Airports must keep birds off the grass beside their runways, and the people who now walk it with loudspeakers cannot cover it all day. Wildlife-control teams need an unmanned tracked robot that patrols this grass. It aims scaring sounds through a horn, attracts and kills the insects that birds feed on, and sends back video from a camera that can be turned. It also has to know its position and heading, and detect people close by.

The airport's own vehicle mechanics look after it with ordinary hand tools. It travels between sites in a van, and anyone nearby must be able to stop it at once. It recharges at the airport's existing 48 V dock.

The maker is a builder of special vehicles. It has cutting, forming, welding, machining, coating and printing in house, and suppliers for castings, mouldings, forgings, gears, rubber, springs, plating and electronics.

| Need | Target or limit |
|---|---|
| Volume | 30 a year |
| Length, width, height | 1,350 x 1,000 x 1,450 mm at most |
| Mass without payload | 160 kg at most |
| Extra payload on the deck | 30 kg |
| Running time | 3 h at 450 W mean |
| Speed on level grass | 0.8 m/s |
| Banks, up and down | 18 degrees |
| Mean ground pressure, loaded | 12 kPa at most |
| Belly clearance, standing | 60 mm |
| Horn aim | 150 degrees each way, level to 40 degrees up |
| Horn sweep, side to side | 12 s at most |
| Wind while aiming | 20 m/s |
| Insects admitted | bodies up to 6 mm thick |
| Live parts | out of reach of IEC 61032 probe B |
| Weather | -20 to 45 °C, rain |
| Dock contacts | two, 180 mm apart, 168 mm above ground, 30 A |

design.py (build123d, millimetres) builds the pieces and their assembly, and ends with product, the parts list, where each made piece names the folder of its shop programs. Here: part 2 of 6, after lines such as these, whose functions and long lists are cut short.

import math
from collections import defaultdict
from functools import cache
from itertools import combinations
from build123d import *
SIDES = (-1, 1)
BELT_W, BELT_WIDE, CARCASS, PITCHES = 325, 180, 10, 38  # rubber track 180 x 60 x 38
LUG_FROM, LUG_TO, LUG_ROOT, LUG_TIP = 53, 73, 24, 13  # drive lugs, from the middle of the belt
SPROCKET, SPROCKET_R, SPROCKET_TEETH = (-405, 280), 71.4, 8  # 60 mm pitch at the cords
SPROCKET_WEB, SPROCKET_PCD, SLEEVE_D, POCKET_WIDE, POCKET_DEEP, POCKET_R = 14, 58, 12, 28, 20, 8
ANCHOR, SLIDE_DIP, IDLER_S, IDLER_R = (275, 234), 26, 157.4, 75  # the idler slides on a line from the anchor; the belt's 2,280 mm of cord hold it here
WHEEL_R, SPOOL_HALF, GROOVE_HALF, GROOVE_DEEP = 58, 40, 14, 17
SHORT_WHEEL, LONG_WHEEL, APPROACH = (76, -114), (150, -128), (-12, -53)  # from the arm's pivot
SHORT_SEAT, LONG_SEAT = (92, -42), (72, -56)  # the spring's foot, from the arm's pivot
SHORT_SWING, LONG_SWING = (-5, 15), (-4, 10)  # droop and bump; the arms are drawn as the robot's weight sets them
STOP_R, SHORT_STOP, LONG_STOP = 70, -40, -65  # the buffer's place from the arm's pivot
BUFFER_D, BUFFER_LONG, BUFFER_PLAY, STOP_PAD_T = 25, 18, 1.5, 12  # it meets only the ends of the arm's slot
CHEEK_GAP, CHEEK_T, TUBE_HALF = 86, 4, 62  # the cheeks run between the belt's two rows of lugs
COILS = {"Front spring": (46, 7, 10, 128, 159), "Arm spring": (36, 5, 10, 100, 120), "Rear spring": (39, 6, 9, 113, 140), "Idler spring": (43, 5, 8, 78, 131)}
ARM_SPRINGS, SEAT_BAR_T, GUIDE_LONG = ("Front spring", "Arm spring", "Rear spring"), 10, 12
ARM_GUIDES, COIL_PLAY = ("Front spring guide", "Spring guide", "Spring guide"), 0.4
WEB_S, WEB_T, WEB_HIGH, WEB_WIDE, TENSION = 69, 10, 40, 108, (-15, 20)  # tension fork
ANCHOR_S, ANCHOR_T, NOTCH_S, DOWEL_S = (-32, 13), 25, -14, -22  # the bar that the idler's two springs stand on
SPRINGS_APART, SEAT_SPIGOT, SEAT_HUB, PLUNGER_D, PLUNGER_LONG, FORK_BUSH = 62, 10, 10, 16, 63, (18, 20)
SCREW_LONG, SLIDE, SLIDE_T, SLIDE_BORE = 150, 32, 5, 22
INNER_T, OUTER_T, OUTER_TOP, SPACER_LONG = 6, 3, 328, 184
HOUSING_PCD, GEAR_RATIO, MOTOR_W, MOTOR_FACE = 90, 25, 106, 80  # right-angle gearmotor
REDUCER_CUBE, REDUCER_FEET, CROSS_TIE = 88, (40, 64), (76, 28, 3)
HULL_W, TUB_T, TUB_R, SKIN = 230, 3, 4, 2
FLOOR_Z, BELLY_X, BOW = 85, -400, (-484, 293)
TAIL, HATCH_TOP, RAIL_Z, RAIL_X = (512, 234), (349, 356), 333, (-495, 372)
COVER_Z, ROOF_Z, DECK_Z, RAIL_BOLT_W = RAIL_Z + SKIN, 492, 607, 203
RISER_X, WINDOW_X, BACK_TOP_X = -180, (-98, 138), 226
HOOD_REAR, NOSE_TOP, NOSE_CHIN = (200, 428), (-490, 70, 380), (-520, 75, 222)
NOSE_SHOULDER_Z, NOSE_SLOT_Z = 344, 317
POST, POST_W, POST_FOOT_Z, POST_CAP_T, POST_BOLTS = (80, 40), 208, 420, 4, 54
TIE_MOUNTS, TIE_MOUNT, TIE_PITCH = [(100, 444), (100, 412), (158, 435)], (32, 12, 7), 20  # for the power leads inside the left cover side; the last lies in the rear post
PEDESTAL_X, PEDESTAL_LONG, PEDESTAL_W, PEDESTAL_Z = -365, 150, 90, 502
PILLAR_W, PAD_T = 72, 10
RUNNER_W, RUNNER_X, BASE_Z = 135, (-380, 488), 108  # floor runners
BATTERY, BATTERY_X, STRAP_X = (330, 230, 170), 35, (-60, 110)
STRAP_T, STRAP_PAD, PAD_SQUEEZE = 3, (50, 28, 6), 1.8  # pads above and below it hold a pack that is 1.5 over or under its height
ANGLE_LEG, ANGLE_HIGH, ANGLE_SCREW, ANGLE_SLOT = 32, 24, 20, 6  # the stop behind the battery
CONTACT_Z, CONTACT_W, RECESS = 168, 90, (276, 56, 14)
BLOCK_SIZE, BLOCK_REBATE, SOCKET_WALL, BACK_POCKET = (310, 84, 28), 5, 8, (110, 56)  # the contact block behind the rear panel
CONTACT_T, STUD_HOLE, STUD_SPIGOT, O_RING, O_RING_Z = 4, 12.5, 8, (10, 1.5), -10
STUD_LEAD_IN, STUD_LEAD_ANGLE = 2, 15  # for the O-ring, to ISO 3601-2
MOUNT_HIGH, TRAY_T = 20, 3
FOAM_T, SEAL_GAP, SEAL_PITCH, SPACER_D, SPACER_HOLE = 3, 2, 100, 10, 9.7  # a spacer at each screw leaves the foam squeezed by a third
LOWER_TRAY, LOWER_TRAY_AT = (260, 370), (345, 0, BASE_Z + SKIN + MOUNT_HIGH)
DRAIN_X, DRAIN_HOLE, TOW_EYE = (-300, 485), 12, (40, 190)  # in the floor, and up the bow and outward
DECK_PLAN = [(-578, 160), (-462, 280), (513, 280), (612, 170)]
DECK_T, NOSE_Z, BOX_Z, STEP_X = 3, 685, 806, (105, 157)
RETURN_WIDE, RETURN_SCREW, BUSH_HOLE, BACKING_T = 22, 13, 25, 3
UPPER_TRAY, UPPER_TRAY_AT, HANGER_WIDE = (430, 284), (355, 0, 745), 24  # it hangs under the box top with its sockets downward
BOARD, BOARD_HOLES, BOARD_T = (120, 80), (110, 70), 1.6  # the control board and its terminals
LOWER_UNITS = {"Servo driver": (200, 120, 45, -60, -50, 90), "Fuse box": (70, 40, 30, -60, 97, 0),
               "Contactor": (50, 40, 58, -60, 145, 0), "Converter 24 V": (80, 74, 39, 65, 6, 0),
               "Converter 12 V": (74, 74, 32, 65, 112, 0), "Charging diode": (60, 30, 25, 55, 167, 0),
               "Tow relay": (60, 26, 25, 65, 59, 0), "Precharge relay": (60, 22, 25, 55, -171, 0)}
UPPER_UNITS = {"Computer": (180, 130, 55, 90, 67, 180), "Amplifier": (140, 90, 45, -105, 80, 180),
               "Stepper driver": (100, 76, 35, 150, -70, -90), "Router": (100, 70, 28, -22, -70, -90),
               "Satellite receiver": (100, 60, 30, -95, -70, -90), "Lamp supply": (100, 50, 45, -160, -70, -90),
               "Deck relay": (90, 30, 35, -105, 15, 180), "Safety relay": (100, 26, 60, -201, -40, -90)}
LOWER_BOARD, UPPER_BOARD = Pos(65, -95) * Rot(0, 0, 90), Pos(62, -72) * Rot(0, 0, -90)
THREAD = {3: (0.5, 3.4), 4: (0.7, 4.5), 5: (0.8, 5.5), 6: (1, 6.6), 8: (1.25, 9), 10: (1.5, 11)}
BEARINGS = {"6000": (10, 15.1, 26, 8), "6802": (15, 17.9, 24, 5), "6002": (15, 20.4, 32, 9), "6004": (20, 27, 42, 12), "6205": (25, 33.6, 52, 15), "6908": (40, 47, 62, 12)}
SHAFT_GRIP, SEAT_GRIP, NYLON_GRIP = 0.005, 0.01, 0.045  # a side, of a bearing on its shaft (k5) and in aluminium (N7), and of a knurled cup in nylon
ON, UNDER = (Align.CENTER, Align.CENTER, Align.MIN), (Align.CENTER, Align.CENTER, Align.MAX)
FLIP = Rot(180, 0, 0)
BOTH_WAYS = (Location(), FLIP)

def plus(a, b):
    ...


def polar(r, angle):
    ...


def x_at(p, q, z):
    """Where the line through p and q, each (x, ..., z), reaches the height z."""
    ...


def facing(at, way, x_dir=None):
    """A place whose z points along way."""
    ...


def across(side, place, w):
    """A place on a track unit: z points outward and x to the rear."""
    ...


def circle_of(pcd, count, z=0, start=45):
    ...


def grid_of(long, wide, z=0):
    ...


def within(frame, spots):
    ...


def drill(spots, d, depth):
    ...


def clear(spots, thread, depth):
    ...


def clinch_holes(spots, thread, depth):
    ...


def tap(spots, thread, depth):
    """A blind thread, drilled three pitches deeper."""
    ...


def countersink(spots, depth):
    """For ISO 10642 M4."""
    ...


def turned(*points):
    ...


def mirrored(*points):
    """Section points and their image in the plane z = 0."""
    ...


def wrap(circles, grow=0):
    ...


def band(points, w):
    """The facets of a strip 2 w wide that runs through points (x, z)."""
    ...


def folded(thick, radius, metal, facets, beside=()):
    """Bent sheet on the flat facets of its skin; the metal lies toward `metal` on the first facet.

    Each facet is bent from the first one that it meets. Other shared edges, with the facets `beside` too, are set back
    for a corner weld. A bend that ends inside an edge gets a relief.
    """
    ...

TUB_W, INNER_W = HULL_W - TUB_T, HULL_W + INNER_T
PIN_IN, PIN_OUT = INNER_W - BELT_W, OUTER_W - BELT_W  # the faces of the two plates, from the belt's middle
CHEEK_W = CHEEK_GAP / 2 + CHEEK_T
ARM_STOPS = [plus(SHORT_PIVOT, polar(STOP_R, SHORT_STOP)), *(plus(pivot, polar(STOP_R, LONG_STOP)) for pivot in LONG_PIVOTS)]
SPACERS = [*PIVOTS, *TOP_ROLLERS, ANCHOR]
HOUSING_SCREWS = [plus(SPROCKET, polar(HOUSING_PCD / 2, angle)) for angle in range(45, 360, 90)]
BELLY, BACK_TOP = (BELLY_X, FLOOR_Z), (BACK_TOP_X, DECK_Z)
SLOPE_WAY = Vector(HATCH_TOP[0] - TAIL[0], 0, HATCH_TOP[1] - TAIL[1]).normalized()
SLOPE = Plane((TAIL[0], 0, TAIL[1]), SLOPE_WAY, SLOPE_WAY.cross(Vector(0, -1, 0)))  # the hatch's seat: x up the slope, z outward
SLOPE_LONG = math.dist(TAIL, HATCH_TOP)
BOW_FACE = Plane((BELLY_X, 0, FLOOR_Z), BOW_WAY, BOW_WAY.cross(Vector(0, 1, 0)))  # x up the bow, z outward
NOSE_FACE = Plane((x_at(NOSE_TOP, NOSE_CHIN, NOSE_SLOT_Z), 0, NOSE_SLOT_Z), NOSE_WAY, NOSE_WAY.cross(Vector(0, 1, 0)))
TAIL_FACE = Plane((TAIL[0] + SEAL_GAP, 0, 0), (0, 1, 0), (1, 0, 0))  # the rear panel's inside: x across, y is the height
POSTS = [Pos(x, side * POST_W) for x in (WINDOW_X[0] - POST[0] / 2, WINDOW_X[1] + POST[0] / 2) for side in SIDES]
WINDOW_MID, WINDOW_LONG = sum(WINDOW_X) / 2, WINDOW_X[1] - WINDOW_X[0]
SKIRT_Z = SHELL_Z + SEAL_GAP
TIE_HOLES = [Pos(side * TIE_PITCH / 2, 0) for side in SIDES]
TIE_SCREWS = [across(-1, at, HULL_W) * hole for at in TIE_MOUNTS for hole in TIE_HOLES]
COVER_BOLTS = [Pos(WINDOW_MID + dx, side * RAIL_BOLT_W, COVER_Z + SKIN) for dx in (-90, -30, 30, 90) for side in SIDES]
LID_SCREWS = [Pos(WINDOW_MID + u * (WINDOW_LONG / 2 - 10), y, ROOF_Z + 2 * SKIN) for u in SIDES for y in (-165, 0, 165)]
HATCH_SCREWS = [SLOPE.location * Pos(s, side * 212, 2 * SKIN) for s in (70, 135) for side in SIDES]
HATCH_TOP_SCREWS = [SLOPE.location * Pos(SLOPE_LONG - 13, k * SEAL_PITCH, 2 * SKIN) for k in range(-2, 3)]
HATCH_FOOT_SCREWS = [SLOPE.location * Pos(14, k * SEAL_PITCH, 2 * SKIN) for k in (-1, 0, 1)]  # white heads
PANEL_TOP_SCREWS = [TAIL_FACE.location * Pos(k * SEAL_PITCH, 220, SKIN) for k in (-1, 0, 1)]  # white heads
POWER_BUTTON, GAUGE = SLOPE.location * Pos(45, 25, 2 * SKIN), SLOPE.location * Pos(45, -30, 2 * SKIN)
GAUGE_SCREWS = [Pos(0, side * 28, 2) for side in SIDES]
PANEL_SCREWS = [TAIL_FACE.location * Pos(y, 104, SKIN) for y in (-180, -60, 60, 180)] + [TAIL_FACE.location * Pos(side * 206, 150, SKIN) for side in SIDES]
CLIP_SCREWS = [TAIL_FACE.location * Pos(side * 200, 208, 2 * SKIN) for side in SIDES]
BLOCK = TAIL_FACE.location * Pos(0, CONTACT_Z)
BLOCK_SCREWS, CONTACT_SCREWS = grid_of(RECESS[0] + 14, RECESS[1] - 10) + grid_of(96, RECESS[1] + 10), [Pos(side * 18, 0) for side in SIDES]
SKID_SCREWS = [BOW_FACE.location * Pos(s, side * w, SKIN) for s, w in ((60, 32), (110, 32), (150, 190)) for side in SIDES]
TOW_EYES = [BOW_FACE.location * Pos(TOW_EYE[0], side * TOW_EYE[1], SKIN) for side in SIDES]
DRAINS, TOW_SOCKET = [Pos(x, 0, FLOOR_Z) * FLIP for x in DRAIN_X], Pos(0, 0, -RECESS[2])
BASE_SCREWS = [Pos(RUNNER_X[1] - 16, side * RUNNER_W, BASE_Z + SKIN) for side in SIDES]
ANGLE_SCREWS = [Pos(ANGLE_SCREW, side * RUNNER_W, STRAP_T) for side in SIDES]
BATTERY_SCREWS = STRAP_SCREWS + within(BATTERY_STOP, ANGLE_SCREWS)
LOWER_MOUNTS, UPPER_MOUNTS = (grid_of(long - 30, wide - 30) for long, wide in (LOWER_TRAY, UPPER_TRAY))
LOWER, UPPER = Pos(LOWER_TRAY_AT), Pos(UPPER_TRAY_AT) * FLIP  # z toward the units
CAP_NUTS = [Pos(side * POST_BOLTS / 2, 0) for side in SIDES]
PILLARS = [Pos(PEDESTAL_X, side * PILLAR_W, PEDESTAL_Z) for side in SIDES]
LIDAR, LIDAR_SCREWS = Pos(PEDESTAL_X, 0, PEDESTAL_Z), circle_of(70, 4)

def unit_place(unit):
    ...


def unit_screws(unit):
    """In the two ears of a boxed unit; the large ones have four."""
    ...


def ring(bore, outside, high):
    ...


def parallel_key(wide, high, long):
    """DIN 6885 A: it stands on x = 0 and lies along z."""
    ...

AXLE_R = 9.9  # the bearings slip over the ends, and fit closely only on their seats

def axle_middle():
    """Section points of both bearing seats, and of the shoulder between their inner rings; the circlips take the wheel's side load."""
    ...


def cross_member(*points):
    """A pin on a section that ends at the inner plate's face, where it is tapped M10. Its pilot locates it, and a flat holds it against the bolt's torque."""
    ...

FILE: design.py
def make_wheel_axle():
    end = CHEEK_GAP / 2
    with BuildPart() as axle:
        turned((0, end), (AXLE_R, end, 0.5), *axle_middle(), (AXLE_R, -end, 0.5), (0, -end))
        tap([way * Pos(0, 0, end) for way in BOTH_WAYS], 10, 20)
    return axle.part


def make_roller_axle():
    with BuildPart() as axle:
        cross_member((AXLE_R, PIN_OUT, 0.5), *axle_middle(), (AXLE_R, PIN_IN))
        tap([Pos(0, 0, PIN_OUT)], 10, 20)
    return axle.part


COLLAR_R, COLLAR_Z, PIN_CAP_T = 11, TUBE_HALF + 3.2, 3


def make_pivot_pin():
    """Its collar bears on the inner plate and locates the arm"""
    end = PIN_OUT - PIN_CAP_T
    with BuildPart() as pin:
        cross_member((7.975, end, 0.5), (7.975, -COLLAR_Z), (COLLAR_R, -COLLAR_Z, 0.3), (COLLAR_R, PIN_IN, 0.3))
        tap([Pos(0, 0, end)], 10, 20)
    return pin.part


def make_pin_cap():
    """The pivot pin's outer collar"""
    floor = PIN_OUT - PIN_CAP_T
    with BuildPart() as cap:
        turned((8, COLLAR_Z, 0.5), (COLLAR_R, COLLAR_Z, 0.3), (COLLAR_R, PIN_OUT, 0.3), (5.25, PIN_OUT), (5.25, floor), (8, floor))
    return cap.part


ANCHOR_ENDS, ANCHOR_DOWEL = [Pos(0, 0, PIN_IN) * FLIP, Pos(0, 0, PIN_OUT)], Pos(DOWEL_S, 0, PIN_IN) * FLIP
NOTCH, SPRING_PAIR = facing((NOTCH_S, 0, 0), (1, 0, 0), (0, 1, 0)), [Pos(0, side * SPRINGS_APART / 2) for side in SIDES]


def make_anchor():
    """The spacer between the plates that takes the idler's springs in its notch; the tension screw passes through it freely"""
    with BuildPart() as anchor:
        with Locations((ANCHOR_S[0], 0, PIN_IN)):
            Box(ANCHOR_S[1] - ANCHOR_S[0], ANCHOR_T, SPACER_LONG, align=(Align.MIN, Align.CENTER, Align.MIN))
        with Locations(NOTCH):
            Box(ANCHOR_T, WEB_WIDE, ANCHOR_S[1] - NOTCH_S, align=ON, mode=Mode.SUBTRACT)
        drill(within(NOTCH, SPRING_PAIR), SEAT_SPIGOT, NOTCH_S - ANCHOR_S[0])
        clear([NOTCH], 10, NOTCH_S - ANCHOR_S[0])
        tap(ANCHOR_ENDS, 10, 25)
        drill([ANCHOR_DOWEL], 5.98, 11)
    return anchor.part


SPRING_SEAT_T, SEAT_TUBE = (WEB_S - NOTCH_S - COILS["Idler spring"][3]) / 2, WEB_S + TENSION[0] - SEAT_HUB - NOTCH_S


def spring_collar():
    """Section points of a pressed-in spigot, a flange for the idler's spring, and a hub that centres it."""
    outside, wire = COILS["Idler spring"][:2]
    spigot, hub = SEAT_SPIGOT / 2 + 0.018, outside / 2 - wire - COIL_PLAY
    return [(spigot, -WEB_T, 0.6), (spigot, 0), (outside / 2, 0, 0.3), (outside / 2, SPRING_SEAT_T), (hub, SPRING_SEAT_T), (hub, SEAT_HUB, 2)]


def make_spring_seat():
    """A vented tube inside the idler's spring: it guides the plunger, and its end is the fork's forward stop"""
    bush, shoulder = FORK_BUSH[0] / 2, SEAT_TUBE - FORK_BUSH[1]
    with BuildPart() as seat:
        turned((2, -WEB_T), *spring_collar(), (12, SEAT_HUB), (12, SEAT_TUBE, 0.5), (bush, SEAT_TUBE, 0.5), (bush, shoulder), (8.5, shoulder), (8.5, 4), (2, 4))
    return seat.part


def make_spring_plunger():
    """The spring's seat on the fork, hard-anodised where it slides"""
    r = PLUNGER_D / 2 - 0.03
    with BuildPart() as plunger:
        turned((0, -WEB_T), *spring_collar(), (r, SEAT_HUB), (r, PLUNGER_LONG, 1), (0, PLUNGER_LONG))
    return plunger.part


def stop_slot(stop, swing, wall=0):
    """The slot for the stop buffer: it meets one end with the wheel down, and the other with the wheel up."""
    spare = math.degrees((BUFFER_PLAY - 0.05) / STOP_R)
    down, up = stop - swing[0] - spare, stop - swing[1] + spare
    with BuildSketch() as slot:
        SlotArc(Edge.make_three_point_arc(*(polar(STOP_R, angle) for angle in (down, (down + up) / 2, up))), BUFFER_D + 2 * (BUFFER_PLAY + wall))
    return slot.sketch


def stop_pad(stop, swing):
    """Welded round the slot of the inner cheek, with a plug through both, so that the buffer bears on 16 of its length."""
    with BuildPart() as pad:
        with BuildSketch(Plane.XZ):
            add(stop_slot(stop, swing, 8))
            add(stop_slot(stop, swing), mode=Mode.SUBTRACT)
        extrude(amount=STOP_PAD_T / 2, both=True)
    return pad.part


def make_long_stop_pad():
    return stop_pad(LONG_STOP, LONG_SWING)


def make_short_stop_pad():
    return stop_pad(SHORT_STOP, SHORT_SWING)


def arm_cheek(outline, axles, stop, swing):
    with BuildPart() as cheek:
        with BuildSketch(Plane.XZ):
            add(wrap(outline))
            Circle(15.1, mode=Mode.SUBTRACT)
            with Locations(*axles):
                Circle(5.25, mode=Mode.SUBTRACT)
            add(stop_slot(stop, swing), mode=Mode.SUBTRACT)
        extrude(amount=CHEEK_T / 2, both=True)
    return cheek.part


def make_long_cheek():
    return arm_cheek([(0, 0, 25), (*plus(LONG_SEAT, (8, -4)), 20), (*LONG_WHEEL, 22), (*polar(STOP_R, LONG_STOP - LONG_SWING[1]), 25)], [LONG_WHEEL], LONG_STOP, LONG_SWING)


def make_short_cheek():
    """Carries the first road wheel and the approach roller"""
    return arm_cheek([(0, 0, 21.5), (*plus(SHORT_SEAT, (8, -4)), 20), (*SHORT_WHEEL, 22), (*APPROACH, 15)], [SHORT_WHEEL, APPROACH], SHORT_STOP, SHORT_SWING)


def make_pivot_tube():
    """Reamed for its bushes after welding"""
    with BuildPart() as tube:
        turned(*mirrored((10.99, TUBE_HALF, 0.5), (15, TUBE_HALF, 0.5)))
    return tube.part


def make_seat_bar():
    """The spring's lower seat, welded between the cheeks"""
    with BuildPart() as bar:
        Box(40, CHEEK_GAP, SEAT_BAR_T, align=UNDER)
        drill([Location()], 8, SEAT_BAR_T)
    return bar.part


STOP_FOOT = BELT_W - CHEEK_W - STOP_PAD_T - INNER_W - 1.5


def make_stop_pin():
    with BuildPart() as pin:
        cross_member((8, STOP_FOOT + BUFFER_LONG, 0.8), (8, STOP_FOOT), (13.5, STOP_FOOT, 0.5), (13.5, 0, 0.3))
    return pin.part


def stop_buffer():
    """Bonded on the stop pin"""
    return ring(16.05, BUFFER_D, BUFFER_LONG)


def make_fork_cheek():
    """Stands on the web's back and carries the idler's axle"""
    with BuildPart() as cheek:
        with BuildSketch(Plane.XZ):
            Rectangle(IDLER_S - WEB_S - WEB_T, WEB_HIGH, align=(Align.MAX, Align.CENTER))
            Circle(WEB_HIGH / 2)
            Circle(5.25, mode=Mode.SUBTRACT)
        extrude(amount=CHEEK_T / 2, both=True)
    return cheek.part


def make_fork_web():
    """Both of the idler's springs press on it, and the tension screw is tight in its middle"""
    with BuildPart() as web:
        Box(WEB_HIGH, WEB_WIDE, WEB_T, align=UNDER)
        drill(SPRING_PAIR, SEAT_SPIGOT, WEB_T)
        drill([Location()], 10, WEB_T)  # M10
    return web.part


SLEEVE_SHOULDER, SLEEVE_SCREW = -PIN_IN - CHEEK_W + 0.3, 24


def make_guide_sleeve():
    """Lengthens the idler's axle at each end, out to a slide block"""
    r, end = SLIDE_BORE / 2 - 0.03, SLEEVE_SHOULDER + SLIDE_T
    with BuildPart() as sleeve:
        turned((5.25, 0), (13, 0, 0.3), (13, SLEEVE_SHOULDER), (r, SLEEVE_SHOULDER), (r, end, 0.5), (8.5, end), (8.5, SLEEVE_SCREW), (5.25, SLEEVE_SCREW))
    return sleeve.part


def make_slide_block():
    """Runs in the slot of the inner plate or of the guide rail"""
    with BuildPart() as block:
        with BuildSketch():
            RectangleRounded(SLIDE, SLIDE, 3)
            Circle(SLIDE_BORE / 2 + 0.1, mode=Mode.SUBTRACT)
        extrude(amount=SLIDE_T)
    return block.part


# ---------------------------------------------------------------- sprocket drive; z counts outward from the hull's inner face
DRIVE_BEARINGS, SEAL_Z, SPROCKET_Z = (9, 49), 66, BELT_W - TUB_W
SHAFT_KEYS, SHAFT_ENDS, HUB_END = (-20, 100), (-40, 122), 123


def make_drive_housing():
    """Two 6205 and a lip seal; the reducer's pilot enters its bore"""
    with BuildPart() as housing:
        seat = BEARINGS["6205"][2] / 2 - SEAT_GRIP
        turned((seat, 0, 0.5), (35, 0, 0.5), (35, 9), (54, 9), (54, 21, 1), (34, 21), (34, SEAL_Z + 7, 1), (23.5, SEAL_Z + 7, 0.5), (23.5, SEAL_Z), (22, SEAL_Z),
               (22, SEAL_Z - 2), (seat, SEAL_Z - 2), (seat, 9), (27.5, 9), (27.5, 6.85), (seat, 6.85))
        clear(circle_of(HOUSING_PCD, 4, 21), 6, 12)
        drill(circle_of(HOUSING_PCD, 4, 21), 11, 6.5)
    return housing.part


def make_drive_shaft():
    r, collar = 12.5 + SHAFT_GRIP, (DRIVE_BEARINGS[0] + BEARINGS["6205"][3], DRIVE_BEARINGS[1])
    with BuildPart() as shaft:
        turned((0, SHAFT_ENDS[0]), (r, SHAFT_ENDS[0], 1), (r, collar[0]), (15.5, collar[0], 0.5), (15.5, collar[1], 0.5), (r, collar[1]), (r, SHAFT_ENDS[1], 1), (0, SHAFT_ENDS[1]))
        with Locations(*((8.5, 0, z) for z in SHAFT_KEYS)):
            add(parallel_key(8, 7, 32), mode=Mode.SUBTRACT)  # keyways to DIN 6885
        tap([Pos(0, 0, SHAFT_ENDS[1])], 10, 22)
    return shaft.part


def make_sprocket_hub():
    """Its sleeve runs in the seal and clamps the outer bearing"""
    start, face = SEAL_Z - 2, SPROCKET_Z - SPROCKET_WEB
    with BuildPart() as hub:
        turned((12.52, start, 0.5), (17.5, start, 1), (17.5, face - 8), (37, face - 8, 0.5), (37, face, 0.5), (19.97, face), (19.97, HUB_END, 1), (12.52, HUB_END, 0.5))
        Box(15.8, 8, HUB_END, align=(Align.MIN, Align.CENTER, Align.MIN), mode=Mode.SUBTRACT)  # keyway to DIN 6885
        drill(circle_of(SPROCKET_PCD, 4, face), 6, 8)
    return hub.part


def make_sprocket():
    """The belt's drive lugs lie in the pockets at both ends of the drum"""
    with BuildPart() as drum:
        turned(*mirrored((20, SPROCKET_WEB, 1), (44, SPROCKET_WEB), (44, LUG_TO, 1), (SPROCKET_R, LUG_TO, 1), (SPROCKET_R, GROOVE_HALF), (SPROCKET_R - GROOVE_DEEP, GROOVE_HALF)))
        for way in BOTH_WAYS:
            with BuildSketch(Plane(way).offset(LUG_FROM - 2)):
                with PolarLocations(SPROCKET_R, SPROCKET_TEETH):
                    RectangleRounded(2 * POCKET_DEEP, POCKET_WIDE, POCKET_R)
            extrude(amount=LUG_TO, mode=Mode.SUBTRACT)
        drill(circle_of(SPROCKET_PCD, 4, SPROCKET_WEB), SLEEVE_D, 2 * SPROCKET_WEB)
    return drum.part


def make_drive_sleeve():
    """Four are clamped metal to metal between hub and ring, and drive the plastic drum by their flanks"""
    with BuildPart() as sleeve:
        turned(*mirrored((3.3, SPROCKET_WEB), (SLEEVE_D / 2 + 0.04, SPROCKET_WEB, 0.4)))
    return sleeve.part


def make_clamp_ring():
    """Ties the drive sleeves together and keeps the sprocket on them"""
    with BuildPart() as washer:
        turned((20.3, 0), (37, 0), (37, 4), (20.3, 4))
        clear(circle_of(SPROCKET_PCD, 4, 4), 6, 4)
    return washer.part


def make_hub_cap():
    """Its bolt draws the hub against the bearing, and shows in the outer plate's window."""
    with BuildPart() as cap:
        turned((5.25, 0), (19, 0, 0.5), (19, 8, 1), (14, 8), (14, 42, 1), (5.25, 42))
    return cap.part


REDUCER_IN = facing((MOTOR_FACE, 0, MOTOR_W - TUB_W), (1, 0, 0), (0, 1, 0))  # where the motor is bolted on
REDUCER_TAPS = [facing((0, side * REDUCER_CUBE / 2, MOTOR_W - TUB_W), (0, side, 0), (1, 0, 0)) * foot for side in SIDES for foot in grid_of(*REDUCER_FEET)]
CROSS_TIE_SCREWS = [Pos(0, side * MOTOR_W) * foot for side in SIDES for foot in grid_of(*REDUCER_FEET, CROSS_TIE[2])]


def reducer_case():
    """Flange 90 square with a 52 pilot; the input has the 80 mm motor face"""
    with BuildPart() as case:
        with BuildSketch():
            RectangleRounded(90, 90, 8)
        extrude(amount=-14)
        Cylinder(25.98, 4, align=ON)
        Cylinder(43, 80, align=UNDER)
        with Locations((0, 0, MOTOR_W - TUB_W)):
            Box(REDUCER_CUBE, REDUCER_CUBE, REDUCER_CUBE)
        with Locations(REDUCER_IN):
            Cylinder(36, 40, align=UNDER)
            Box(80, 80, 14, align=UNDER)
        drill([Pos(0, 0, 4)], 40.1, 4 + TUB_W - MOTOR_W + 20.05)
        drill([Pos(0, 0, -44.95)], 70.1, 30.1)
        drill([REDUCER_IN], 70, 4)
        drill([REDUCER_IN], 32.1, 62)
        drill([REDUCER_IN * Pos(0, 0, -19.95)], 44.1, 12.1)
        drill(circle_of(HOUSING_PCD, 4) + within(REDUCER_IN, circle_of(HOUSING_PCD, 4)), 6, 13)
        drill(REDUCER_TAPS, 8, 16)
    return case.part


def make_cross_tie():
    """Joins the two reducers, so that the belts' pull on the overhung sprockets doesn't bend the hull's sides"""
    wide, high, thick = CROSS_TIE
    with BuildPart() as tie:
        add(folded(thick, TUB_R, (1, 0, 0), band([(-wide / 2, high), (-wide / 2, 0), (wide / 2, 0), (wide / 2, high)], MOTOR_W + REDUCER_CUBE / 2)))
        clear(CROSS_TIE_SCREWS, 8, thick)
    return tie.part


def reducer_output():
    """A hollow shaft, 25 with a keyway"""
    with BuildPart() as shaft:
        Cylinder(20, TUB_W - MOTOR_W + 20, align=UNDER)
        with Locations((0, 0, -45)):
            Cylinder(35, 30, align=UNDER)
        drill([Location()], 25.03, 42)
        Box(15.8, 8, 42, align=(Align.MIN, Align.CENTER, Align.MAX), mode=Mode.SUBTRACT)
    return shaft.part


def reducer_input():
    """A sleeve for the 19 mm motor shaft"""
    with BuildPart() as sleeve:
        turned((9.5, -5), (16, -5), (16, -20), (22, -20), (22, -32), (16, -32), (16, -59), (0, -59), (0, -37), (9.5, -37))
        Box(12.3, 6, 37, align=(Align.MIN, Align.CENTER, Align.MAX), mode=Mode.SUBTRACT)
    return sleeve.part


def motor_section(z, long):
    """The 80 mm frame, fluted at the corners for the key."""
    with BuildSketch(Plane.XY.offset(z)) as section:
        Rectangle(80, 80)
        with Locations(*grid_of(72, 72)):
            RectangleRounded(21, 21, 6, mode=Mode.SUBTRACT)
    extrude(section.sketch, long)


def motor_stator():
    with BuildPart() as motor:
        Box(80, 80, 9, align=ON)
        Cylinder(34.98, 3, align=UNDER)
        motor_section(9, 101)
        clear(circle_of(HOUSING_PCD, 4, 9), 6, 9)
        drill([Pos(0, 0, 95)], 43, 77)
        Hole(9.55)
    return motor.part


def motor_rotor():
    """With its key; the tail carries the brake's disc and the encoder's"""
    with BuildPart() as rotor:
        turned((0, -35), (9.5, -35, 0.5), (9.5, 18.2), (21, 18.2), (21, 94.8), (9.5, 94.8), (9.5, 140), (4, 140), (4, 160), (0, 160))
        with Locations((6, 0, -20)):
            add(parallel_key(6, 6, 25))
    return rotor.part


def motor_brake():
    with BuildPart() as brake:
        motor_section(110, 35)
        Hole(9.55)
    return brake.part


def motor_encoder():
    with BuildPart() as encoder:
        turned((4.05, 145), (30, 145), (30, 170, 3), (0, 170), (0, 161), (4.05, 161))
    return encoder.part


# ================================================================ hull
def on_slope(s):
    """The point (x, z) that lies s up the rear slope."""
    point = SLOPE.from_local_coords((s, 0, 0))
    return (point.X, point.Z)


def upright(points, y):
    return [(x, y, z) for x, z in points]


def ledge(a, b, side, wide, w=HULL_W):
    """A flange that is turned inward from a side, between the points a and b (x, z)."""
    return upright([a, b], side * w) + upright([b, a], side * (w - wide))


def on_side(spots, side):
    return [spot for spot in spots if spot.position.Y * side > 0]


def nose_x(z):
    return x_at(NOSE_TOP, NOSE_CHIN, z)


def back_x(z):
    return x_at(HATCH_TOP, BACK_TOP, z)


def hull_side(side):
    """Its bend reliefs are welded shut with the tub's seams."""
    outline = [BELLY, (TAIL[0], FLOOR_Z), TAIL, (x_at(TAIL, HATCH_TOP, RAIL_Z), RAIL_Z), (RAIL_X[0], RAIL_Z), (nose_x(BOW[1]) - nose_x(RAIL_Z) + RAIL_X[0], BOW[1]), BOW]
    with BuildPart() as wall:
        add(folded(TUB_T, TUB_R, (0, -side, 0), [upright(outline, side * HULL_W), ledge(*((x, RAIL_Z) for x in RAIL_X), side, 40), ledge(on_slope(30), on_slope(150), side, 30)]))
        drill([across(side, SPROCKET, HULL_W)], 70.2, TUB_T)
        clear([across(side, at, HULL_W) for at in HOUSING_SCREWS], 6, TUB_T)
        drill([across(side, at, HULL_W) for at in SPACERS + ARM_STOPS], 10.5, TUB_T)
        clinch_holes(on_side(COVER_BOLTS, side), 6, 8)
        clinch_holes(on_side(HATCH_SCREWS, side), 5, 8)
    return wall.part


def make_left_hull_side():
    return hull_side(-1)


def make_right_hull_side():
    return hull_side(1)


def make_hull_floor():
    """Bow, floor, rear wall and the hatch's lower seat in one strip."""
    with BuildPart() as floor:
        add(folded(TUB_T, TUB_R, (1, 0, 0), band([BOW, BELLY, (TAIL[0], FLOOR_Z), TAIL, on_slope(26)], TUB_W)))
        with BuildSketch(BOW_FACE):  # room for the depth camera
            with Locations((math.dist(BOW, BELLY), 0)):
                RectangleRounded(96, 110, 8)
        extrude(amount=-TUB_T, mode=Mode.SUBTRACT)
        with BuildSketch(Plane(BLOCK)):
            RectangleRounded(BLOCK_SIZE[0] + 4, BLOCK_SIZE[1] + 4, 4)
        extrude(amount=-SEAL_GAP - TUB_T, mode=Mode.SUBTRACT)
        clinch_holes(SKID_SCREWS + PANEL_SCREWS + CLIP_SCREWS, 5, 10)
        clinch_holes(PANEL_TOP_SCREWS + HATCH_FOOT_SCREWS, 4, SKIN + SEAL_GAP + TUB_T)
        drill(TOW_EYES, 10.5, SKIN + TUB_T)
        drill(DRAINS, DRAIN_HOLE, TUB_T)
    return floor.part


RUNNER_NUTS = [Pos(spot.position.X, 0) * FLIP for spot in on_side(BATTERY_SCREWS + BASE_SCREWS, 1)]


def make_floor_runner():
    """A channel, open downward, that stiffens the floor and carries the battery"""
    high = BASE_Z - FLOOR_Z - TUB_T
    with BuildPart() as runner:
        with BuildSketch(Plane.YZ.offset(RUNNER_X[0])):
            Rectangle(40, high, align=(Align.CENTER, Align.MIN))
            with Locations((0, 2)):
                Rectangle(36, high, align=(Align.CENTER, Align.MIN), mode=Mode.SUBTRACT)
        extrude(amount=RUNNER_X[1] - RUNNER_X[0])
        clinch_holes(RUNNER_NUTS, 6, 2)
    return runner.part


def make_skid_plate():
    def on_bow(w, z):
        return (x_at(BELLY, BOW, z), w, z)

    top, dip = BOW[1] - 6, NOSE_CHIN[2] - 5
    bow = [on_bow(-TUB_W, FLOOR_Z), on_bow(TUB_W, FLOOR_Z), on_bow(TUB_W, top), on_bow(NOSE_CHIN[1], dip), on_bow(-NOSE_CHIN[1], dip), on_bow(-TUB_W, top)]
    with BuildPart() as skid:
        add(folded(SKIN, TUB_R + TUB_T, (-1, 0, 0), [bow, *band([BELLY, (BELLY_X + 70, FLOOR_Z)], TUB_W)]))
        clear(SKID_SCREWS, 5, SKIN)
        drill(TOW_EYES, 10.5, SKIN)
    return skid.part


def make_tow_backing():
    return ring(10.5, 56, BACKING_T)  # spreads a tow eye's pull over the bow


def make_base_plate():
    """The battery stands against its lip"""
    lip_x = BATTERY_X - BATTERY[0] / 2 - SKIN
    with BuildPart() as plate:
        add(folded(SKIN, SKIN, (0, 0, 1), band([(RUNNER_X[1] - 2, BASE_Z), (lip_x, BASE_Z), (lip_x, BASE_Z + 25)], LOWER_TRAY[1] / 2)))
        clear(BATTERY_SCREWS + BASE_SCREWS, 6, SKIN + STRAP_T)
        clear(within(LOWER * Pos(0, 0, -MOUNT_HIGH), LOWER_MOUNTS), 6, SKIN)
        with BuildSketch(Plane.XY.offset(BASE_Z)):
            for x, long in ((sum(STRAP_X) / 2, 130), (LOWER_TRAY_AT[0] + 5, 220)):
                with Locations((x, 0)):
                    RectangleRounded(long, 190, 20)
        extrude(amount=SKIN, mode=Mode.SUBTRACT)
    return plate.part

def make_battery_stop():
    """Pushed against the pack's end in its slots, and bolted through to the runners"""
    with BuildPart() as angle:
        add(folded(STRAP_T, TUB_R, (0, 0, 1), band([(ANGLE_LEG, 0), (0, 0), (0, ANGLE_HIGH)], RUNNER_W + 12)))
        with BuildSketch(*ANGLE_SCREWS):
            SlotCenterToCenter(ANGLE_SLOT, THREAD[6][1])
        extrude(amount=-STRAP_T, mode=Mode.SUBTRACT)
    return angle.part


STRAP_HIGH = BATTERY[2] + 2 * (STRAP_PAD[2] - PAD_SQUEEZE)
STRAPS, STRAP_PADS = [Pos(x, 0, BASE_Z + SKIN) * Rot(0, 0, 90) for x in STRAP_X], [Pos(side * ((BATTERY[1] - STRAP_PAD[0]) / 2 - 5), 0) for side in SIDES]


def make_battery_strap():
    inner, outer = BATTERY[1] / 2 + 1, RUNNER_W + 14
    with BuildPart() as strap:
        add(folded(STRAP_T, TUB_R, (0, 0, 1), band([(-outer, 0), (-inner, 0), (-inner, STRAP_HIGH), (inner, STRAP_HIGH), (inner, 0), (outer, 0)], 15)))
        clear([Pos(side * RUNNER_W, 0, STRAP_T) for side in SIDES], 6, STRAP_T)
    return strap.part


def make_strap_pad():
    """Firm sponge under and on the pack, near each corner of a strap, which squeezes it by a third"""
    with BuildPart() as pad:
        Box(*STRAP_PAD, align=UNDER)
    return pad.part


BATTERY_POLES = [Pos(BATTERY[0] / 2 - 30, side * 60, BATTERY[2]) for side in SIDES]


def battery():
    with BuildPart() as pack:
        Box(*BATTERY, align=ON)
        fillet(pack.edges().filter_by(Axis.Z), 8)
        with Locations(*BATTERY_POLES):
            Cylinder(12, 10, align=ON)
        with Locations((BATTERY[0] / 2 - 30, 0, BATTERY[2])):
            Box(20, 30, 10, align=ON)
    return pack.part


def tray(size, mounts, units, board):
    with BuildPart() as plate:
        with BuildSketch():
            RectangleRounded(*size, 8)
            for unit in units.values():
                if unit[1] > 45:
                    with Locations(Pos(0, 0, -TRAY_T) * unit_place(unit)):
                        RectangleRounded(unit[0] - 24, unit[1] - 24, 8, mode=Mode.SUBTRACT)
        extrude(amount=TRAY_T)
        clear(within(Pos(0, 0, TRAY_T), mounts), 6, TRAY_T)
        for unit in units.values():
            clinch_holes(within(unit_place(unit), unit_screws(unit)), 4, TRAY_T + 2)
        drill(within(board, grid_of(*BOARD_HOLES, TRAY_T)), 3, TRAY_T)
    return plate.part


def make_lower_tray():
    return tray(LOWER_TRAY, LOWER_MOUNTS, LOWER_UNITS, LOWER_BOARD)


def make_upper_tray():
    return tray(UPPER_TRAY, UPPER_MOUNTS, UPPER_UNITS, UPPER_BOARD)


def boxed(unit):
    """A cased module with mounting ears, cooling ribs, and two rows of sockets on top"""
    long, wide, high = unit[:3]
    with BuildPart() as case:
        Box(long + 28, wide, 2, align=ON)
        Box(long, wide, high, align=ON)
        if wide > 45:
            with Locations((0, 0, high)):
                with GridLocations(1, 10, 1, int(wide // 10) - 2):
                    Box(long - 50, 5, 5, align=UNDER, mode=Mode.SUBTRACT)
        with Locations(*((side * (long / 2 - 12), 0, high) for side in SIDES)):
            Box(14, wide - 12, 8, align=ON)
        clear(unit_screws(unit), 4, 2)
    return case.part


def make_control_board():
    """A CAN node with five switched outputs, three of them behind the safety relay; one lies in the hull and one in the deck"""
    with BuildPart() as board:
        with BuildSketch():
            RectangleRounded(*BOARD, 3)
            with Locations(*grid_of(*BOARD_HOLES)):
                Circle(1.6, mode=Mode.SUBTRACT)
        extrude(amount=BOARD_T)
    return board.part


# ---------------------------------------------------------------- tail
def make_rear_panel():
    with BuildPart() as panel:
        with BuildSketch(TAIL_FACE):
            with Locations((0, (FLOOR_Z + TAIL[1]) / 2)):
                RectangleRounded(2 * HULL_W, TAIL[1] - FLOOR_Z - 4, 4)
            with Locations((0, CONTACT_Z)):
                RectangleRounded(*RECESS[:2], 8, mode=Mode.SUBTRACT)
        extrude(amount=SKIN)
        clear(PANEL_SCREWS + CLIP_SCREWS, 5, 2 * SKIN)
        clear(PANEL_TOP_SCREWS + within(BLOCK * Pos(0, 0, SKIN), BLOCK_SCREWS), 4, SKIN)
    return panel.part


def make_panel_gasket():
    with BuildPart() as gasket:
        with BuildSketch(TAIL_FACE.offset(-SEAL_GAP)):
            with Locations((0, (FLOOR_Z + TAIL[1]) / 2 + 2)):
                RectangleRounded(2 * TUB_W - 20, TAIL[1] - FLOOR_Z - 14, 4)
            with Locations((0, CONTACT_Z - 4)):
                RectangleRounded(2 * TUB_W - 76, RECESS[1] + 40, 6, mode=Mode.SUBTRACT)
        extrude(amount=FOAM_T)
        drill(PANEL_SCREWS + PANEL_TOP_SCREWS + CLIP_SCREWS, SPACER_HOLE, 8)
    return gasket.part


CONTACTS = [Pos(side * CONTACT_W, 0, CONTACT_T - RECESS[2]) for side in SIDES]
BLOCK_LAND = [size - 2 * BLOCK_REBATE for size in BLOCK_SIZE[:2]]
STUD_SHOULDER = RECESS[2] - CONTACT_T - BLOCK_SIZE[2] - 1  # it stands 1 proud of the block's back
STUD_SEATS = [contact * Pos(0, 0, -CONTACT_T) for contact in CONTACTS]
STUD_MOUTH = STUD_HOLE + 2 * STUD_LEAD_IN * math.tan(math.radians(STUD_LEAD_ANGLE))  # wider than the free O-ring on its stud
CONTACT_LUGS = [contact * Pos(0, 0, STUD_SHOULDER) * Rot(0, 0, 90) * FLIP for contact in CONTACTS]


def make_contact_block():
    """Holds the charging contacts in a recess; they are dead until the charger feeds them. Its gasket lies in the rebate round its face."""
    with BuildPart() as block:
        with Locations((0, 0, -SEAL_GAP)):
            Box(*BLOCK_SIZE[:2], BLOCK_SIZE[2] - SEAL_GAP, align=UNDER)
        Box(*BLOCK_LAND, SEAL_GAP, align=UNDER)
        with BuildSketch():
            RectangleRounded(*RECESS[:2], 8)
        extrude(amount=-RECESS[2], mode=Mode.SUBTRACT)
        with BuildSketch(Plane.XY.offset(-RECESS[2] - SOCKET_WALL)):
            RectangleRounded(*BACK_POCKET, 8)
        extrude(amount=-BLOCK_SIZE[2], mode=Mode.SUBTRACT)
        tap(BLOCK_SCREWS, 4, 12)
        tap([seat * screw for seat in STUD_SEATS for screw in CONTACT_SCREWS], 4, 9.5)
        with Locations(*STUD_SEATS):
            CounterSinkHole(STUD_HOLE / 2, STUD_MOUTH / 2, BLOCK_SIZE[2], 2 * STUD_LEAD_ANGLE)
        drill([TOW_SOCKET], 16.5, SOCKET_WALL)
    return block.part


def make_block_gasket():
    with BuildPart() as gasket:
        with BuildSketch():
            Rectangle(*BLOCK_SIZE[:2])
            Rectangle(*BLOCK_LAND, mode=Mode.SUBTRACT)
        extrude(amount=FOAM_T)
    return gasket.part


def tow_socket():
    """Under its screw cap, a 24 V pack is plugged in to lift the brakes of a dead robot."""
    with BuildPart() as socket_body:
        turned((0, -16), (8, -16), (8, 0), (12, 0), (12, 3), (10, 3), (10, 13, 1), (0, 13))
    return socket_body.part


def make_charging_contact():
    with BuildPart() as contact:
        with BuildSketch():
            RectangleRounded(60, 32, 4)
            Circle(STUD_SPIGOT / 2, mode=Mode.SUBTRACT)
        extrude(amount=-CONTACT_T)
        countersink(CONTACT_SCREWS, CONTACT_T)
    return contact.part


def make_contact_stud():
    """Silver-soldered into the contact and sealed by an O-ring. The lead's lug is clamped on its shoulder, so no plastic lies in the joint"""
    spigot, body, groove = STUD_SPIGOT / 2 - 0.05, STUD_HOLE / 2 - 0.05, O_RING[0] / 2 + 0.05
    with BuildPart() as stud:
        turned((0, 0), (spigot, 0), (spigot, -CONTACT_T), (body, -CONTACT_T), (body, O_RING_Z + 1), (groove, O_RING_Z + 1), (groove, O_RING_Z - 1), (body, O_RING_Z - 1),
               (body, STUD_SHOULDER, 0.3), (2.3, STUD_SHOULDER), (2.3, STUD_SHOULDER - 1.5), (3, STUD_SHOULDER - 1.5), (3, STUD_SHOULDER - 10, 0.6), (0, STUD_SHOULDER - 10))
    return stud.part


def o_ring():
    with BuildPart() as seal:
        Torus(sum(O_RING) / 2, O_RING[1] / 2)
    return seal.part


def hatch_outline():
    with BuildSketch() as outline:
        with Locations((SLOPE_LONG / 2, 0)):
            RectangleRounded(SLOPE_LONG - 8, 2 * HULL_W, 4)
    return outline.sketch


def make_hatch():
    with BuildPart() as hatch:
        extrude(SLOPE.offset(SKIN) * hatch_outline(), SKIN)
        clear(HATCH_SCREWS, 5, SKIN)
        clear(HATCH_TOP_SCREWS + HATCH_FOOT_SCREWS, 4, SKIN)
        drill([POWER_BUTTON], 22.3, SKIN)
        with Locations(GAUGE):
            Box(20, 42, SKIN, align=UNDER, mode=Mode.SUBTRACT)
        clinch_holes(within(GAUGE, GAUGE_SCREWS), 3, 2 * SKIN)
    return hatch.part


def make_hatch_gasket():
    with BuildPart() as gasket:
        with BuildSketch():
            add(hatch_outline())
            with Locations((SLOPE_LONG / 2 + 1, 0)):
                RectangleRounded(SLOPE_LONG - 46, 2 * HULL_W - 60, 10, mode=Mode.SUBTRACT)
        extrude(amount=FOAM_T)
        drill(within(SLOPE.location.inverse(), HATCH_SCREWS + HATCH_TOP_SCREWS + HATCH_FOOT_SCREWS), SPACER_HOLE, 2 * SKIN)
    return gasket.part


def make_hatch_clip():
    """Hooks over the hatch's lower edge."""
    face, top = TAIL[0] + SEAL_GAP + SKIN, [(point.X, point.Z) for point in (SLOPE.from_local_coords((s, 0, 2 * SKIN)) for s in (0, 22))]
    knee = top[0][1] + (top[1][1] - top[0][1]) * (face - top[0][0]) / (top[1][0] - top[0][0])
    with BuildPart() as clip:
        add(folded(SKIN, SKIN, (1, 0, 0), band([(face, 194), (face, knee), top[1]], 17)))
        clear([Pos(0, -CLIP_SCREWS[0].position.Y) * CLIP_SCREWS[0]], 5, SKIN)
    return clip.part


def power_button():
    with BuildPart() as button:
        turned((0, -32), (9, -32), (9, -14), (11, -14), (11, 0), (13, 0), (13, 3, 1), (8, 3), (8, 4), (0, 4))
    return button.part


def charge_gauge():
    with BuildPart() as gauge:
        Box(26, 66, 2, align=ON)
        Box(19, 41, 18, align=UNDER)
        clear(GAUGE_SCREWS, 3, 2)
    return gauge.part


def gauge_seal():
    with BuildPart() as seal:
        Box(26, 66, 1, align=ON)
        Box(20, 42, 1, align=ON, mode=Mode.SUBTRACT)
        clear(GAUGE_SCREWS, 3, 2)
    return seal.part


# ---------------------------------------------------------------- cover: hood, nose, riser and posts
HOOD_X = RISER_X - 0.5


def hood_facets():
    """The middle facet, then the left and the right one."""
    def crease(side):
        return [(HOOD_X, side * HOOD_REAR[0], HOOD_REAR[1]), (NOSE_TOP[0], side * NOSE_TOP[1], NOSE_TOP[2])]

    shoulder = Vector(nose_x(NOSE_SHOULDER_Z), HULL_W, NOSE_SHOULDER_Z)
    normal = (Vector(crease(1)[0]) - shoulder).cross(Vector(crease(1)[1]) - shoulder)
    rear_z = NOSE_SHOULDER_Z - normal.X * (HOOD_X - shoulder.X) / normal.Z
    return [crease(-1) + crease(1)[::-1], *(crease(side) + [(shoulder.X, side * HULL_W, shoulder.Z), (HOOD_X, side * HULL_W, rear_z)] for side in SIDES)]


def hood_z(x):
    return NOSE_TOP[2] + (HOOD_REAR[1] - NOSE_TOP[2]) * (x - NOSE_TOP[0]) / (HOOD_X - NOSE_TOP[0])


def nose_facet():
    right = [NOSE_TOP[1:], (HULL_W, NOSE_SHOULDER_Z), (HULL_W, BOW[1]), NOSE_CHIN[1:]]
    return [(nose_x(z), w, z) for w, z in right] + [(nose_x(z), -w, z) for w, z in reversed(right)]


def chin_facets():
    def rib(w, z):
        return [(nose_x(z), w, z), (x_at(BELLY, BOW, z) - 1.5, w, z)]

    end_w = TUB_W - 0.5
    end_z = NOSE_CHIN[2] + (BOW[1] - NOSE_CHIN[2]) * (end_w - NOSE_CHIN[1]) / (HULL_W - NOSE_CHIN[1])
    keel = [rib(side * NOSE_CHIN[1], NOSE_CHIN[2]) for side in SIDES]
    return [keel[0] + keel[1][::-1], *(edge + rib(side * end_w, end_z)[::-1] for edge, side in zip(keel, SIDES))]


def cover_side_facet(side):
    rear_z = hood_facets()[2][3][2]
    return upright([(nose_x(COVER_Z), COVER_Z), (RAIL_X[1], COVER_Z), on_slope((RAIL_X[1] - TAIL[0]) / SLOPE_WAY.X), HATCH_TOP, BACK_TOP, (WINDOW_X[1], DECK_Z), (WINDOW_X[1], ROOF_Z),
                    (WINDOW_X[0], ROOF_Z), (WINDOW_X[0], DECK_Z), (HOOD_X, DECK_Z), (HOOD_X, rear_z), (nose_x(NOSE_SHOULDER_Z), NOSE_SHOULDER_Z)], side * HULL_W)


def cover_side(side):
    """Its ledge presses the rail gasket from nose to hatch; both of its corners are filled with weld."""
    with BuildPart() as wall:
        add(folded(SKIN, SKIN, (0, -side, 0), [cover_side_facet(side), ledge((nose_x(COVER_Z) + SKIN + 0.5, COVER_Z), (RAIL_X[1], COVER_Z), side, 38)], [nose_facet(), *hood_facets()]))
        clear(on_side(COVER_BOLTS, side), 6, SKIN)
        if side < 0:
            clear(TIE_SCREWS, 4, SKIN)
    return wall.part


def make_left_cover_side():
    return cover_side(-1)


def make_right_cover_side():
    return cover_side(1)


def make_hood():
    with BuildPart() as hood:
        add(folded(SKIN, SKIN, (0, 0, -1), hood_facets(), [nose_facet(), *map(cover_side_facet, SIDES)]))
        with BuildSketch(Plane((PEDESTAL_X, 0, hood_z(PEDESTAL_X)), (1, 0, hood_z(1) - hood_z(0)), (hood_z(0) - hood_z(1), 0, 1))):
            RectangleRounded(PEDESTAL_LONG - 30, 2 * PEDESTAL_W - 16, 10)  # opens the pedestal from below
        extrude(amount=-SKIN, mode=Mode.SUBTRACT)
    return hood.part


def make_nose():
    with BuildPart() as nose:
        add(folded(SKIN, SKIN, (1, 0, 0), [nose_facet()], [*hood_facets(), *chin_facets(), *map(cover_side_facet, SIDES)]))
        with BuildSketch(NOSE_FACE):
            RectangleRounded(92, 30, 5)
        extrude(amount=-SKIN, mode=Mode.SUBTRACT)
    return nose.part


def make_chin():
    with BuildPart() as chin:
        add(folded(SKIN, SKIN, (0, 0, 1), chin_facets(), [nose_facet()]))
    return chin.part


def make_nose_window():
    with BuildPart() as window:
        with BuildSketch():
            RectangleRounded(102, 42, 5)
        extrude(amount=-2)
    return window.part


DEPTH_CAMERA_DEEP, DEPTH_CAMERA_SCREWS = 30, [Pos(side * 22.5, 0) for side in SIDES]


def make_camera_bracket():
    """Holds the depth camera behind the nose window"""
    with BuildPart() as bracket:
        add(folded(SKIN, SKIN, (0, 0, -1), band([(48, 0), (25, 0), (25, -DEPTH_CAMERA_DEEP), (-14, -DEPTH_CAMERA_DEEP)], 32)))
        clear(within(Pos(0, 0, -DEPTH_CAMERA_DEEP) * Rot(0, 0, 90), DEPTH_CAMERA_SCREWS), 3, SKIN)
    return bracket.part


def depth_camera():
    with BuildPart() as camera:
        with BuildSketch():
            SlotOverall(90, 25)
        extrude(amount=25)
        drill(within(FLIP, DEPTH_CAMERA_SCREWS), 3, 6)
        drill([Pos(x, 0, 25) for x in (-32, -8, 18, 32)], 9, 1)
    return camera.part


def make_riser():
    """Front wall, roof, back wall and the hatch's upper seat. The back wall runs on up the rear posts.

    The roof is seal-welded all round the posts and gussets, and its bend reliefs are welded shut.
    """
    wide, neck, rear = HULL_W - SKIN, POST_W - POST[1] / 2, back_x(ROOF_Z)
    right = [(RISER_X, neck), (WINDOW_X[0], neck), (WINDOW_X[0], wide), (WINDOW_X[1], wide), (WINDOW_X[1], neck), (rear, neck)]
    roof = [(x, w, ROOF_Z) for x, w in right] + [(x, -w, ROOF_Z) for x, w in reversed(right)]
    right = [(wide, HATCH_TOP[1]), (wide, DECK_Z), (neck + SKIN, DECK_Z), (neck + SKIN, ROOF_Z)]
    back = [(back_x(z), w, z) for w, z in right] + [(back_x(z), -w, z) for w, z in reversed(right)]
    with BuildPart() as riser:
        add(folded(SKIN, SKIN, (0, 0, -1), [roof, *band([(RISER_X, ROOF_Z), (RISER_X, 405)], wide), back, *band([HATCH_TOP, on_slope(SLOPE_LONG - 22)], wide)]))
        with BuildSketch(Plane.XY.offset(ROOF_Z)):
            with Locations((WINDOW_MID, 0)):
                RectangleRounded(WINDOW_LONG - 38, 2 * wide - 28, 6)
        extrude(amount=-SKIN, mode=Mode.SUBTRACT)
        clinch_holes(LID_SCREWS + HATCH_TOP_SCREWS, 4, 3 * SKIN)
    return riser.part


def make_roof_lid():
    """Comes off for the cover's bolts and the battery's poles."""
    with BuildPart() as lid:
        with BuildSketch(Plane((WINDOW_MID, 0, ROOF_Z + SEAL_GAP))):
            RectangleRounded(WINDOW_LONG - 4, 2 * HULL_W - 2, 4)
        extrude(amount=SKIN)
        clear(LID_SCREWS, 4, SKIN)
    return lid.part


def make_roof_gasket():
    with BuildPart() as gasket:
        with BuildSketch(Plane((WINDOW_MID, 0, ROOF_Z))):
            RectangleRounded(WINDOW_LONG - 4, 2 * HULL_W - 2, 4)
            RectangleRounded(WINDOW_LONG - 38, 2 * HULL_W - 32, 6, mode=Mode.SUBTRACT)
        extrude(amount=FOAM_T)
        drill(LID_SCREWS, SPACER_HOLE, SEAL_GAP + SKIN)
    return gasket.part


def make_rail_packer():
    """The cover stands on it and is bolted through it, beside the foam"""
    with BuildPart() as packer:
        with Locations((sum(RAIL_X) / 2, 0)):
            Box(RAIL_X[1] - RAIL_X[0], 20, SEAL_GAP, align=ON)
        clear([Pos(spot.position.X, 0, SEAL_GAP) for spot in on_side(COVER_BOLTS, 1)], 6, SEAL_GAP)
    return packer.part


def make_rail_gasket():
    """Its ends butt on the corner gasket and the hatch gasket"""
    rear = x_at(TAIL, HATCH_TOP, COVER_Z)
    with BuildPart() as gasket:
        with Locations(((RAIL_X[0] + rear) / 2, 0)):
            Box(rear - RAIL_X[0], 8, FOAM_T, align=ON)
    return gasket.part


CORNER_PAD = (40, 40)


def make_corner_gasket():
    """Inside the nose; the hull side's front edge presses into it"""
    with BuildPart() as gasket:
        Box(*CORNER_PAD, FOAM_T, align=UNDER)
    return gasket.part


def make_bow_gasket():
    """The chin's edge presses into it, just above the skid plate"""
    right = [(143, NOSE_CHIN[1]), (218.5, TUB_W - 1), (224, TUB_W - 1), (224, TUB_W - 11), (153, NOSE_CHIN[1] - 2)]
    with BuildPart() as gasket:
        with BuildSketch(BOW_FACE):
            Polygon(*((s, -w) for s, w in right), *reversed(right), align=None)
        extrude(amount=2, dir=BOW_FACE.z_dir)
    return gasket.part


POST_LONG = DECK_Z - POST_CAP_T - POST_FOOT_Z


POST_TIE_HOLES = within((POSTS[2] * Pos(0, 0, POST_FOOT_Z)).inverse(), [screw * Pos(0, 0, -SKIN) for screw in TIE_SCREWS[-2:]])


def make_post():
    with BuildPart() as post:
        with BuildSketch():
            Rectangle(*POST)
            Rectangle(POST[0] - 4, POST[1] - 4, mode=Mode.SUBTRACT)
        extrude(amount=POST_LONG)
        drill(POST_TIE_HOLES, 6, 2)
    return post.part


def tie_mount():
    with BuildPart() as mount:
        with BuildSketch():
            SlotOverall(*TIE_MOUNT[:2])
        extrude(amount=TIE_MOUNT[2])
        with Locations((0, 0, 2)):
            Box(6, TIE_MOUNT[1], 2.5, align=ON, mode=Mode.SUBTRACT)
        drill(within(FLIP, TIE_HOLES), 4, TIE_MOUNT[2])
    return mount.part


def make_post_cap():
    """Two nuts for the deck, and a way for the harness"""
    with BuildPart() as cap:
        with BuildSketch():
            RectangleRounded(POST[0] - 1, POST[1] - 1, 2)
        extrude(amount=-POST_CAP_T)
        drill([Location()], BUSH_HOLE + 1, POST_CAP_T)
        clinch_holes(CAP_NUTS, 6, POST_CAP_T)
    return cap.part


def make_post_gusset():
    """Closes the raked part of a rear post on its inner side."""
    front, inset, top = WINDOW_X[1] + POST[0], 2.4, DECK_Z - 1
    with BuildPart() as gusset:
        with BuildSketch(Plane.XZ):
            Polygon((front, ROOF_Z - SKIN), (back_x(ROOF_Z - SKIN) - inset, ROOF_Z - SKIN), (back_x(top) - inset, top), (front, top), align=None)
        extrude(amount=SKIN / 2, both=True)
    return gusset.part


def make_pedestal():
    """The lidar's plinth, welded on the hood."""
    front, rear = PEDESTAL_X - PEDESTAL_LONG / 2, PEDESTAL_X + PEDESTAL_LONG / 2
    heads, feet = [(front, PEDESTAL_Z), (rear, PEDESTAL_Z)], [(x, hood_z(x) + 0.35) for x in (front, rear)]
    walls = [*(band(ends, PEDESTAL_W)[0] for ends in zip(heads, feet)), *(upright(heads + feet[::-1], side * PEDESTAL_W) for side in SIDES)]
    with BuildPart() as pedestal:
        add(folded(SKIN, SKIN, (0, 0, -1), band(heads, PEDESTAL_W) + walls))
        clear(PILLARS, 6, SKIN)
        clear(within(LIDAR, LIDAR_SCREWS), 4, SKIN)
        drill([LIDAR], 20, SKIN)
    return pedestal.part


PILLAR_LONG = DECK_Z - PAD_T - PEDESTAL_Z


def make_pillar():
    with BuildPart() as pillar:
        turned((0, 0), (9, 0, 0.5), (9, PILLAR_LONG, 0.5), (0, PILLAR_LONG))
        tap([FLIP, Pos(0, 0, PILLAR_LONG)], 6, 15)
    return pillar.part


def make_pillar_pad():
    with BuildPart() as pad:
        with BuildSketch():
            RectangleRounded(PEDESTAL_LONG, 2 * PEDESTAL_W, 6)
        extrude(amount=PAD_T)
        drill([Pos(0, side * PILLAR_W, PAD_T) for side in SIDES], 8, PAD_T)
    return pad.part


def lidar():
    with BuildPart() as drum:
        turned((0, 0), (54.5, 0, 1), (54.5, 18), (52, 19), (52, 66), (54.5, 67), (54.5, 81, 4), (0, 81))
        drill(within(FLIP, LIDAR_SCREWS), 4, 9)
    return drum.part


# ================================================================ deck
def deck_wall(a, b, top):
    """An upright facet between two corners (x, y) of the plan."""
    return [(*a, SKIRT_Z), (*b, SKIRT_Z), (*b, top), (*a, top)]


def deck_end(end, shoulder, step_x, top):
    """The facets of one half of the shell: top, end wall, two slanted walls, and the return under the end wall."""
    right = [end, shoulder, (step_x, shoulder[1])]
    lid = [(x, w, top) for x, w in right] + [(x, -w, top) for x, w in reversed(right)]
    inward = end[0] - math.copysign(RETURN_WIDE, end[0])
    return [lid, deck_wall((end[0], -end[1]), end, top), *(deck_wall((end[0], side * end[1]), (shoulder[0], side * shoulder[1]), top) for side in SIDES),
            *band([(end[0], SKIRT_Z), (inward, SKIRT_Z)], end[1])]


def deck_nose_facets():
    x, w = DECK_PLAN[1]
    return [*deck_end(*DECK_PLAN[:2], STEP_X[0], NOSE_Z), *(deck_wall((x, side * w), (STEP_X[0], side * w), NOSE_Z) for side in SIDES),
            *(ledge((x, SKIRT_Z), (STEP_X[0], SKIRT_Z), side, RETURN_WIDE, w) for side in SIDES)]
